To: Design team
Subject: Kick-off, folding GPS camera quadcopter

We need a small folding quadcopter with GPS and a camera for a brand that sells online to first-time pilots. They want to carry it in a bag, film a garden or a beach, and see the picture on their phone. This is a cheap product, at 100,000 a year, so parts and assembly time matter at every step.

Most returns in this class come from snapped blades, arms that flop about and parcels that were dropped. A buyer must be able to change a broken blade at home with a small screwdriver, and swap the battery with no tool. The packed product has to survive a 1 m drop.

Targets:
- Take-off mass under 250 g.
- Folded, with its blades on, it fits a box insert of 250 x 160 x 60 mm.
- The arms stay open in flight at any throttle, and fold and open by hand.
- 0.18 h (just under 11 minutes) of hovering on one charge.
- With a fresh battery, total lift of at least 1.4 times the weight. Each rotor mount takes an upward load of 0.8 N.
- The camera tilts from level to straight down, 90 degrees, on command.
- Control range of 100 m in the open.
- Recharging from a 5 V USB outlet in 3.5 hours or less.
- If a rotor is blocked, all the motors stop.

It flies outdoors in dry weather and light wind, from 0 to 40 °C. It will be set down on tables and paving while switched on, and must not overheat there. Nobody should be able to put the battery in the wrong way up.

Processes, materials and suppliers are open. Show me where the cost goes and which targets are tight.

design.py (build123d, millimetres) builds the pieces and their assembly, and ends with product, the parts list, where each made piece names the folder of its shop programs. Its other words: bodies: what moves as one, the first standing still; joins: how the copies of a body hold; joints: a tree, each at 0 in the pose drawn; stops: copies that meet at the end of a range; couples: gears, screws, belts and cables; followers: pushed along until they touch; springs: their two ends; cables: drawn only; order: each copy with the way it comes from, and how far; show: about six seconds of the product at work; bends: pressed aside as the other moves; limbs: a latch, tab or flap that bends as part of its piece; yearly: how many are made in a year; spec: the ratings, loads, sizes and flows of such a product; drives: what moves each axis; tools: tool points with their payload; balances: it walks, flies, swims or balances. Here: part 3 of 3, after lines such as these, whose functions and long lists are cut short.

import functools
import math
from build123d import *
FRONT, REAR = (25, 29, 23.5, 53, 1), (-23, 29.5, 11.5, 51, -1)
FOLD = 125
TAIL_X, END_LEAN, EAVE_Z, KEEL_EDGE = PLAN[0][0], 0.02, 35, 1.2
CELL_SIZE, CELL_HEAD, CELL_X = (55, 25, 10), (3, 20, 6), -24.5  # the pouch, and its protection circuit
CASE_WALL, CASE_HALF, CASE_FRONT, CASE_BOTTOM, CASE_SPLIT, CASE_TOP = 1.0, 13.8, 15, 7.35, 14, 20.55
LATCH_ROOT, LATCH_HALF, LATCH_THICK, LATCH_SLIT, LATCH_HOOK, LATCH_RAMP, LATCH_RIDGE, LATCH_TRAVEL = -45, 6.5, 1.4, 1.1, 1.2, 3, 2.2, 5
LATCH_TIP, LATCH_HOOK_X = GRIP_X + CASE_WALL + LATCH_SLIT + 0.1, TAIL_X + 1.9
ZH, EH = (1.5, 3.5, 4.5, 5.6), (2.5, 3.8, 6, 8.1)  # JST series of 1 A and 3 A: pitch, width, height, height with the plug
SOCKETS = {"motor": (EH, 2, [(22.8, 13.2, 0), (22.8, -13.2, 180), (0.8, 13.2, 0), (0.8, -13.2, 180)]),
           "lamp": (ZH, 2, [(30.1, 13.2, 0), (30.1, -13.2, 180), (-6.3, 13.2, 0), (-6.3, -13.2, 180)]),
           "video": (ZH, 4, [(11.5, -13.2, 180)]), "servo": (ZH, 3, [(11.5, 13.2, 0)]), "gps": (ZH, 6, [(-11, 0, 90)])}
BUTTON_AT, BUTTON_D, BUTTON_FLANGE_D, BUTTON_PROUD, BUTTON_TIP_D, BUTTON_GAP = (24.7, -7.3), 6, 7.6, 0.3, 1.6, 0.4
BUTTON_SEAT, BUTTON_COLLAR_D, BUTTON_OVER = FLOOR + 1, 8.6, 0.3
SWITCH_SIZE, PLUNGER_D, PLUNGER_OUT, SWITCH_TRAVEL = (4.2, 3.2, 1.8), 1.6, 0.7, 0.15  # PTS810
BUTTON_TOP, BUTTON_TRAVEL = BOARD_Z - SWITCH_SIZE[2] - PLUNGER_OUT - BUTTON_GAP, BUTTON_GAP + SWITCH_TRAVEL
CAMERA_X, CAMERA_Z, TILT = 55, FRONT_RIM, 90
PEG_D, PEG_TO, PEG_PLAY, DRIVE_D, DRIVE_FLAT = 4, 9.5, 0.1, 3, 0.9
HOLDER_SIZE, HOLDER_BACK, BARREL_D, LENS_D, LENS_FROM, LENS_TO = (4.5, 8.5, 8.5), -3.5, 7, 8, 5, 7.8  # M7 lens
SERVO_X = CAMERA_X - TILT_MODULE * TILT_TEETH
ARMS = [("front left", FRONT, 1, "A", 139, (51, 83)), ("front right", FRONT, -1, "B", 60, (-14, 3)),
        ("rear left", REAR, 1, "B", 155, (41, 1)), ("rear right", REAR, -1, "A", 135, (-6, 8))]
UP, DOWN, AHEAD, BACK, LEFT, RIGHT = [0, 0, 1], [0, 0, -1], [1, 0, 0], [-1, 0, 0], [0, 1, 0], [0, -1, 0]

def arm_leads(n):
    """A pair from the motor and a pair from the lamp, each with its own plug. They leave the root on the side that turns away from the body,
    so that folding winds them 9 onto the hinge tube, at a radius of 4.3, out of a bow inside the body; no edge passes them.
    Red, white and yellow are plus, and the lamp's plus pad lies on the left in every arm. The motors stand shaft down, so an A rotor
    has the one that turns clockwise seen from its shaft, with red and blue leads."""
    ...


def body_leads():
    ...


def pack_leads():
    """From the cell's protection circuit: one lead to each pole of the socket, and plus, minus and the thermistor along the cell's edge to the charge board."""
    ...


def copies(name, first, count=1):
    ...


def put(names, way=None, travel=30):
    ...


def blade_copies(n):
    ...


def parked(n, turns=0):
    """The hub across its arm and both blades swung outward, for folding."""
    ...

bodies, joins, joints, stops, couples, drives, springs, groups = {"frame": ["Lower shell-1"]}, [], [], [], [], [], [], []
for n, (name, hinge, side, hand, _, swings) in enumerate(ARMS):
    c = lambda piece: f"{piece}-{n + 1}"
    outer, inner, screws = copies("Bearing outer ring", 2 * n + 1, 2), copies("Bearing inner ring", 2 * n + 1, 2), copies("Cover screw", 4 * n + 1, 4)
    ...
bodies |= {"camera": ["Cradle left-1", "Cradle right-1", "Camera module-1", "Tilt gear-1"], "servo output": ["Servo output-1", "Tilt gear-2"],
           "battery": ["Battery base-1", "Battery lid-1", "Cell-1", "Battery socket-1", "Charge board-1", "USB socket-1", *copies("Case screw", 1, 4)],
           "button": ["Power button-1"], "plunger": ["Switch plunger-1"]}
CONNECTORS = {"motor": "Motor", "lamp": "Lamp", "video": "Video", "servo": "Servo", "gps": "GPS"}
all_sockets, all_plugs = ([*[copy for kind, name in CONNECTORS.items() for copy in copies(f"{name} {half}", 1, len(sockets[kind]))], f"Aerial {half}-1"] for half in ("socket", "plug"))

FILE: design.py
joins += [[part, "Flight board-1", "solder"] for part in (*all_sockets, "Contact block-1", "Power switch-1")] + [["USB socket-1", "Charge board-1", "solder"]]
joins += [[a, b, "press"] for a, b in zip(all_plugs, all_sockets)]  # held by their friction lock, and pulled by hand
joins += [["Cradle left-1", "Cradle right-1", "glue"], ["Tilt gear-1", "Cradle left-1", "press"], ["Tilt gear-2", "Servo output-1", "press"], ["Tilt pad-1", "Tilt servo-1", "glue"],
          ["Heat spreader-1", "Lower shell-1", "glue"], ["Thermal tape-1", "Heat spreader-1", "glue"], ["Video module-1", "Thermal tape-1", "glue"], ["Cell-1", "Battery base-1", "glue"],
          ["Barometer collar-1", "Flight board-1", "glue"], ["Barometer foam-1", "Barometer collar-1", "glue"],
          ["Button cushion-1", "Tray-1", "glue"], ["Shield foil-1", "Upper shell-1", "glue"], ["Antenna-1", "Lower shell-1", "glue"], ["Control aerial-1", "Upper shell-1", "glue"]]
joints += [{"name": "camera tilt", "type": "hinge", "on": "frame", "moves": "camera", "at": [CAMERA_X, 0, CAMERA_Z], "axis": [0, 1, 0], "range": [0, TILT]},
           {"name": "servo output", "type": "hinge", "on": "frame", "moves": "servo output", "at": [SERVO_X, PEG_TO, CAMERA_Z], "axis": [0, 1, 0]},  # turns only as far as the camera
           {"name": "battery", "type": "slide", "on": "frame", "moves": "battery", "at": [CELL_X, 0, CASE_SPLIT], "axis": BACK, "range": [0, CASE_FRONT - TAIL_X + 2], "comes_out": True,
            "after": {"battery latch": LATCH_TRAVEL}, "holds_by": ["Battery lid-1", "Upper shell-1"]},
           {"name": "power button", "type": "slide", "on": "frame", "moves": "button", "at": [*BUTTON_AT, BUTTON_SEAT], "axis": UP, "range": [0, BUTTON_TRAVEL], "holds_by": "hand"},
           {"name": "switch plunger", "type": "slide", "on": "frame", "moves": "plunger", "at": [*BUTTON_AT, BUTTON_TOP + BUTTON_GAP], "axis": UP, "range": [0, SWITCH_TRAVEL]}]
stops += [{"joint": "battery", "at": 0, "between": ["Battery base-1", "Lower shell-1"]}, {"joint": "power button", "at": 0, "between": ["Power button-1", "Lower shell-1"]},
          {"joint": "power button", "at": BUTTON_TRAVEL, "between": ["Power button-1", "Switch plunger-1"]}]
couples.append({"follows": "servo output", "drive": "camera tilt", "ratio": -1, "between": ["Tilt gear-2", "Tilt gear-1"]})
drives.append({"joint": "camera tilt", "by": ["Tilt servo-1", "Servo output-1"], "rated": 0.01, "peak": 0.02, "speed": 60, "brake": False})
order = [
    *groups,
    {"group": "tilt unit", "steps": [put("Cradle left-1"), put("Camera module-1", RIGHT, 12), put("Cradle right-1", RIGHT, 12), put("Tilt gear-1", LEFT, 6)]},
    {"group": "servo", "steps": [put(["Tilt servo-1", "Servo output-1"]), put("Tilt gear-2", LEFT, 6), put("Tilt pad-1", AHEAD, 6)]},
    {"group": "camera drive", "steps": [put("@tilt unit"), put("@servo", BACK, 8)]},
    {"group": "flight board", "steps": [put("Flight board-1"), put(all_sockets, UP, 8), put("Contact block-1", DOWN, 8), put(["Power switch-1", "Switch plunger-1"], DOWN, 8),
                                        put("Barometer collar-1", UP, 8), put("Barometer foam-1", UP, 8)]},
    {"group": "tray", "steps": [put("Tray-1"), put("Button cushion-1", DOWN, 8)]},
    {"group": "top", "steps": [put("Upper shell-1"), put(["Shield foil-1", "Control aerial-1"], UP, 20), put(["GPS module-1", "GPS patch-1"], UP, 20), put(copies("GPS screw", 1, 4), UP, 10),
                               put("Canopy-1", UP, 25), put(copies("Canopy screw", 1, 4), DOWN)]},
    {"group": "charger", "steps": [put("Charge board-1"), put("USB socket-1", UP, 6)]},
    {"group": "battery", "steps": [put("Battery base-1"), put(["Cell-1", "Battery socket-1"], UP, 14), put("@charger", UP, 8), put("Battery lid-1", UP, 12), put(copies("Case screw", 1, 4), DOWN, 12)]},
    put("Lower shell-1"), put(["Heat spreader-1", "Antenna-1", "Power button-1"], UP), put("Thermal tape-1", UP), put("Video module-1", UP), put("@camera drive", UP),
    put("@tray", UP), put(copies("Tray screw", 1, 4), UP, 10), put("@flight board", UP, 20), put(copies("Board screw", 1, 4), UP, 10),
    *[put(f"@{arm[0]} arm", UP) for arm in ARMS[::-1]], put(all_plugs, UP, 10), put("@top", UP, 35), put(copies("Body screw", 1, 6), DOWN, 22),
    put([blade for n in range(len(ARMS)) for blade in blade_copies(n)], UP, 10), put(copies("Hub link", 1, len(ARMS)), UP, 8), put(copies("Blade screw", 1, 2 * len(ARMS)), UP, 8),
    put("@battery", BACK, 85),
]
flying = {f"{arm[0]} blade {k + 1}": -swing for arm in ARMS for k, swing in enumerate(arm[5])}
turning = lambda turns: {f"{arm[0]} rotor": 360 * turns for arm in ARMS}
folding = lambda hinge, angle: {f"{arm[0]} fold": angle for arm in ARMS if arm[1] is hinge}

BLACK, WHITE = "#232427 plastic", "white plastic"


def made(name, material, finish):
    return {name: {"folder": name.lower().replace(" ", "_"), "material": material, "finish": finish}}


def bought(names, what, finish, material, grams):
    return {name: {"bought": what, "finish": finish, "material": material, "grams": g} for name, g in zip(names, grams)}


product = {
    "name": "S176 folding GPS camera quadcopter",
    "yearly": 100000,
    "pieces": {
        **{k: v for name in ("Lower shell", "Upper shell", "Tray", "Power button", "Arm", "Wire cover", "Gear cover", "Cradle left", "Cradle right") for k, v in made(name, "ABS", BLACK).items()},
        **{k: v for name in ("Hub", "Hub link", "Blade A", "Blade B") for k, v in made(name, "PA6", BLACK).items()},
        **made("Detent spring", "stainless steel 304", "stainless steel"), **made("Detent plunger", "acetal (POM)", WHITE), **made("Heat spreader", "aluminium 1050-H14", "aluminium"),
        **made("Canopy", "ABS", "#0c0c0e plastic"), **made("Lamp lens", "PC", "#d8dadc plastic"), **made("Pinion", "PA6", WHITE), **made("Main gear", "acetal (POM)", WHITE),
        **made("Tilt gear", "acetal (POM)", WHITE), **made("Rotor shaft", "stainless steel 420", "stainless steel"),
        **made("Battery base", "PC-ABS V0", BLACK), **made("Battery lid", "PC-ABS V0", BLACK), **made("Tilt pad", "foam", "black foam"),
        **made("Barometer collar", "foam", "black foam"), **made("Barometer foam", "foam", "black foam"), **made("Button cushion", "foam", "black foam"),
        **made("Flight board", "FR4", "green"), **made("Charge board", "FR4", "green"), **made("Lamp board", "FR4", "white"), **made("Tail lamp board", "FR4", "white"),
        **{name: {"bought": "TAPPING 1.7x6"} for name in ("Body screw", "Canopy screw", "Tray screw")}, "Blade screw": {"bought": "TAPPING 1.7x5", "finish": "nickel"},
        **{name: {"bought": "TAPPING 1.4x4"} for name in ("Cover screw", "Board screw", "GPS screw")}, "Case screw": {"bought": "TAPPING 1.4x5"},
        **bought(("Motor", "Motor shaft"), "coreless DC motor 8520, knurled 1 mm shaft, 3.7 V 7 W, 55500 rpm, 0.38 ohm, 2 A steady, 3 A peak, in CW and CCW pairs", "nickel", "steel", (4.85, 0.15)),
        **bought(("Bearing outer ring", "Bearing inner ring"), "ball bearing 681XZZ 1.5x4x2", "steel", "bearing steel 100Cr6", (0.08, 0.05)),
        **bought(("Tilt servo", "Servo output"), "micro servo 2 g, 3.7 V 0.5 W, 0.02 N m, with potentiometer", "dark blue plastic", "ABS", (1.9, 0.1)),
        **bought(("Camera module",), "wide-angle camera module with M7 lens and ribbon, 2.8 V 0.2 W", "black plastic", "PC", (1,)),
        **bought(("Video module",), "5 GHz Wi-Fi video module 26 x 22, 3.7 V 1.2 W", "dark green plastic", "FR4", (2.8,)),
        **bought(("GPS module",), "GPS and compass module 22 x 22 with 15 mm patch antenna, 3.7 V 0.12 W", "blue plastic", "FR4", (1.6,)),
        **bought(("GPS patch",), "GPS and compass module 22 x 22 with 15 mm patch antenna, 3.7 V 0.12 W", "#c9a28a plastic", "ceramic", (3.4,)),
        **bought(("Antenna",), "sleeved dipole antenna 5 GHz, 27 mm, on coaxial lead", "black plastic", "brass", (0.4,)),
        **bought(("Control aerial",), "quarter-wave wire aerial 2.4 GHz, 31 mm, sleeved, on coaxial lead", "black plastic", "PVC", (0.2,)),
        **bought(("Aerial socket",), "U.FL socket", "brass", "brass", (0.02,)), **bought(("Aerial plug",), "U.FL plug", "brass", "brass", (0.05,)),
        **bought(("Thermal tape",), "double-sided thermal tape 20 mm, 0.2 thick", "white plastic", "acrylic", (0.15,)),
        **bought(("Shield foil",), "self-adhesive copper foil tape 13 mm", "copper", "copper", (0.2,)),
        **bought(("Cell",), "lithium polymer cell 102555, 3.7 V 1300 mAh 15C, with protection circuit and NTC thermistor", "aluminium", "aluminium", (25,)),
        **bought(("Battery socket",), "battery connector socket, 4 pole, 2.54 pitch, 7 A a pole", "black plastic", "PA6", (0.6,)),
        **bought(("Contact block",), "battery connector plug, 4 round pins of 1 mm, right angle, flanged, 2.54 pitch, 7 A a pole", "black plastic", "PA6", (0.9,)),
        **bought(("USB socket",), "USB Micro-B socket, 5 V 1 A", "steel", "stainless steel 304", (0.2,)),
        **bought(("Power switch", "Switch plunger"), "tactile switch PTS810, 4.2 x 3.2 x 2.5, sprung, 16 V 50 mA", "steel", "PA6", (0.06, 0.01)),
        **{k: v for kind, (series, pins, _) in SOCKETS.items() for half, code in zip(("socket", "plug"), (f"B{pins}B-EH", f"EHR-{pins}") if series is EH else (f"B{pins}B-ZR", f"ZHR-{pins}"))
           for k, v in bought((f"{CONNECTORS[kind]} {half}",), f"JST {half} {code}, {3 if series is EH else 1} A", "#eee8d5 plastic", "PA6", ((0.07 if series is EH else 0.03) * pins,)).items()},
    },
    "bodies": bodies, "joins": joins, "joints": joints, "stops": stops, "couples": couples, "drives": drives, "springs": springs,
    # The cushion returns the button, and the pad steadies the camera; both are drawn before they are squeezed
    "bends": [["Button cushion-1", "Power button-1"], ["Tilt pad-1", "Cradle left-1"], ["Tilt pad-1", "Cradle right-1"]],
    "limbs": [{"name": "battery latch", "of": "Battery lid-1", "box": [[LATCH_TIP - 0.5, -LATCH_HALF - 0.4, CASE_TOP - LATCH_THICK - 0.2], [LATCH_ROOT, LATCH_HALF + 0.4, CASE_TOP + LATCH_RIDGE + 0.3]],
               "at": [LATCH_ROOT, 0, CASE_TOP - LATCH_THICK / 2], "axis": RIGHT, "range": [0, LATCH_TRAVEL]}],
    "followers": [*[{"joint": f"{arm[0]} detent", "between": [f"Detent plunger-{n + 1}", "Lower shell-1"], "toward": -1} for n, arm in enumerate(ARMS)],
                  {"joint": "switch plunger", "between": ["Switch plunger-1", "Power button-1"], "toward": -1}],
    "tools": [{"on": "Cradle left-1", "at": [CAMERA_X + LENS_TO, 0, CAMERA_Z], "payload_kg": 0.002}],

    "balances": True,
    # VBAT, 3.7 V, 6 A hovering and 11.4 A peak: the cell, through its protection circuit, the battery socket and the contact block (two poles each way).
    #   Four motors, 2.7 A peak each: transistors Q1 to Q4 with flyback diodes, a 3 A plug each, 26 AWG. The processor reads each motor's shunt,
    #   holds its current to 2.7 A by pulse width, and stops all four when one is blocked (it would draw 7 A).
    #   VAUX, behind switch Q5, is dead while the drone is off: video module 0.33 A, servo 0.15 A, GPS 0.03 A, each on its own plug.
    #   Four lamps on VAUX, 10 mA each, white in front and red behind, 30 AWG: Q7 flashes them for binding, calibration, fix and low battery.
    # +3V0, 60 mA, from regulator U5: processor, inertial sensor, barometer and receiver. The camera is fed through its ribbon.
    # Charging: 5 V at the pack's USB socket, 0.5 A through the charge board, which reads the cell's thermistor; 3 hours.
    # Stop: each press of the power button resets the processor through Q8, whatever it is doing, and pull-downs then hold all gates off.
    #   Pulling the pack isolates everything.
    "cables": [*[lead for n in range(len(ARMS)) for lead in arm_leads(n)], *body_leads(), *pack_leads()],
    "order": order,
    "show": [{"move": {"power button": BUTTON_TRAVEL}, "seconds": 0.2}, {"move": {"power button": 0, **flying}, "seconds": 0.5}, {"light": True, "seconds": 0.2},
             {"move": {**turning(3), "camera tilt": TILT}, "seconds": 1.5, "steady": True}, {"move": {**turning(6), "camera tilt": 0}, "seconds": 1.5, "steady": True},
             {"move": {k: v for n in range(len(ARMS)) for k, v in parked(n, 6).items()}, "seconds": 0.6},
             {"move": folding(FRONT, FOLD), "seconds": 0.7}, {"move": folding(REAR, FOLD), "seconds": 0.7},
             {"move": folding(REAR, 0), "seconds": 0.5}, {"move": folding(FRONT, 0), "seconds": 0.5}],
    "spec": {"grams": 172, "volts": 3.7, "watts": 22, "run_hours": 0.18, "loads": [{"on": f"Hub-{n + 1}", "newtons": 0.8, "way": UP} for n in range(len(ARMS))]},
}
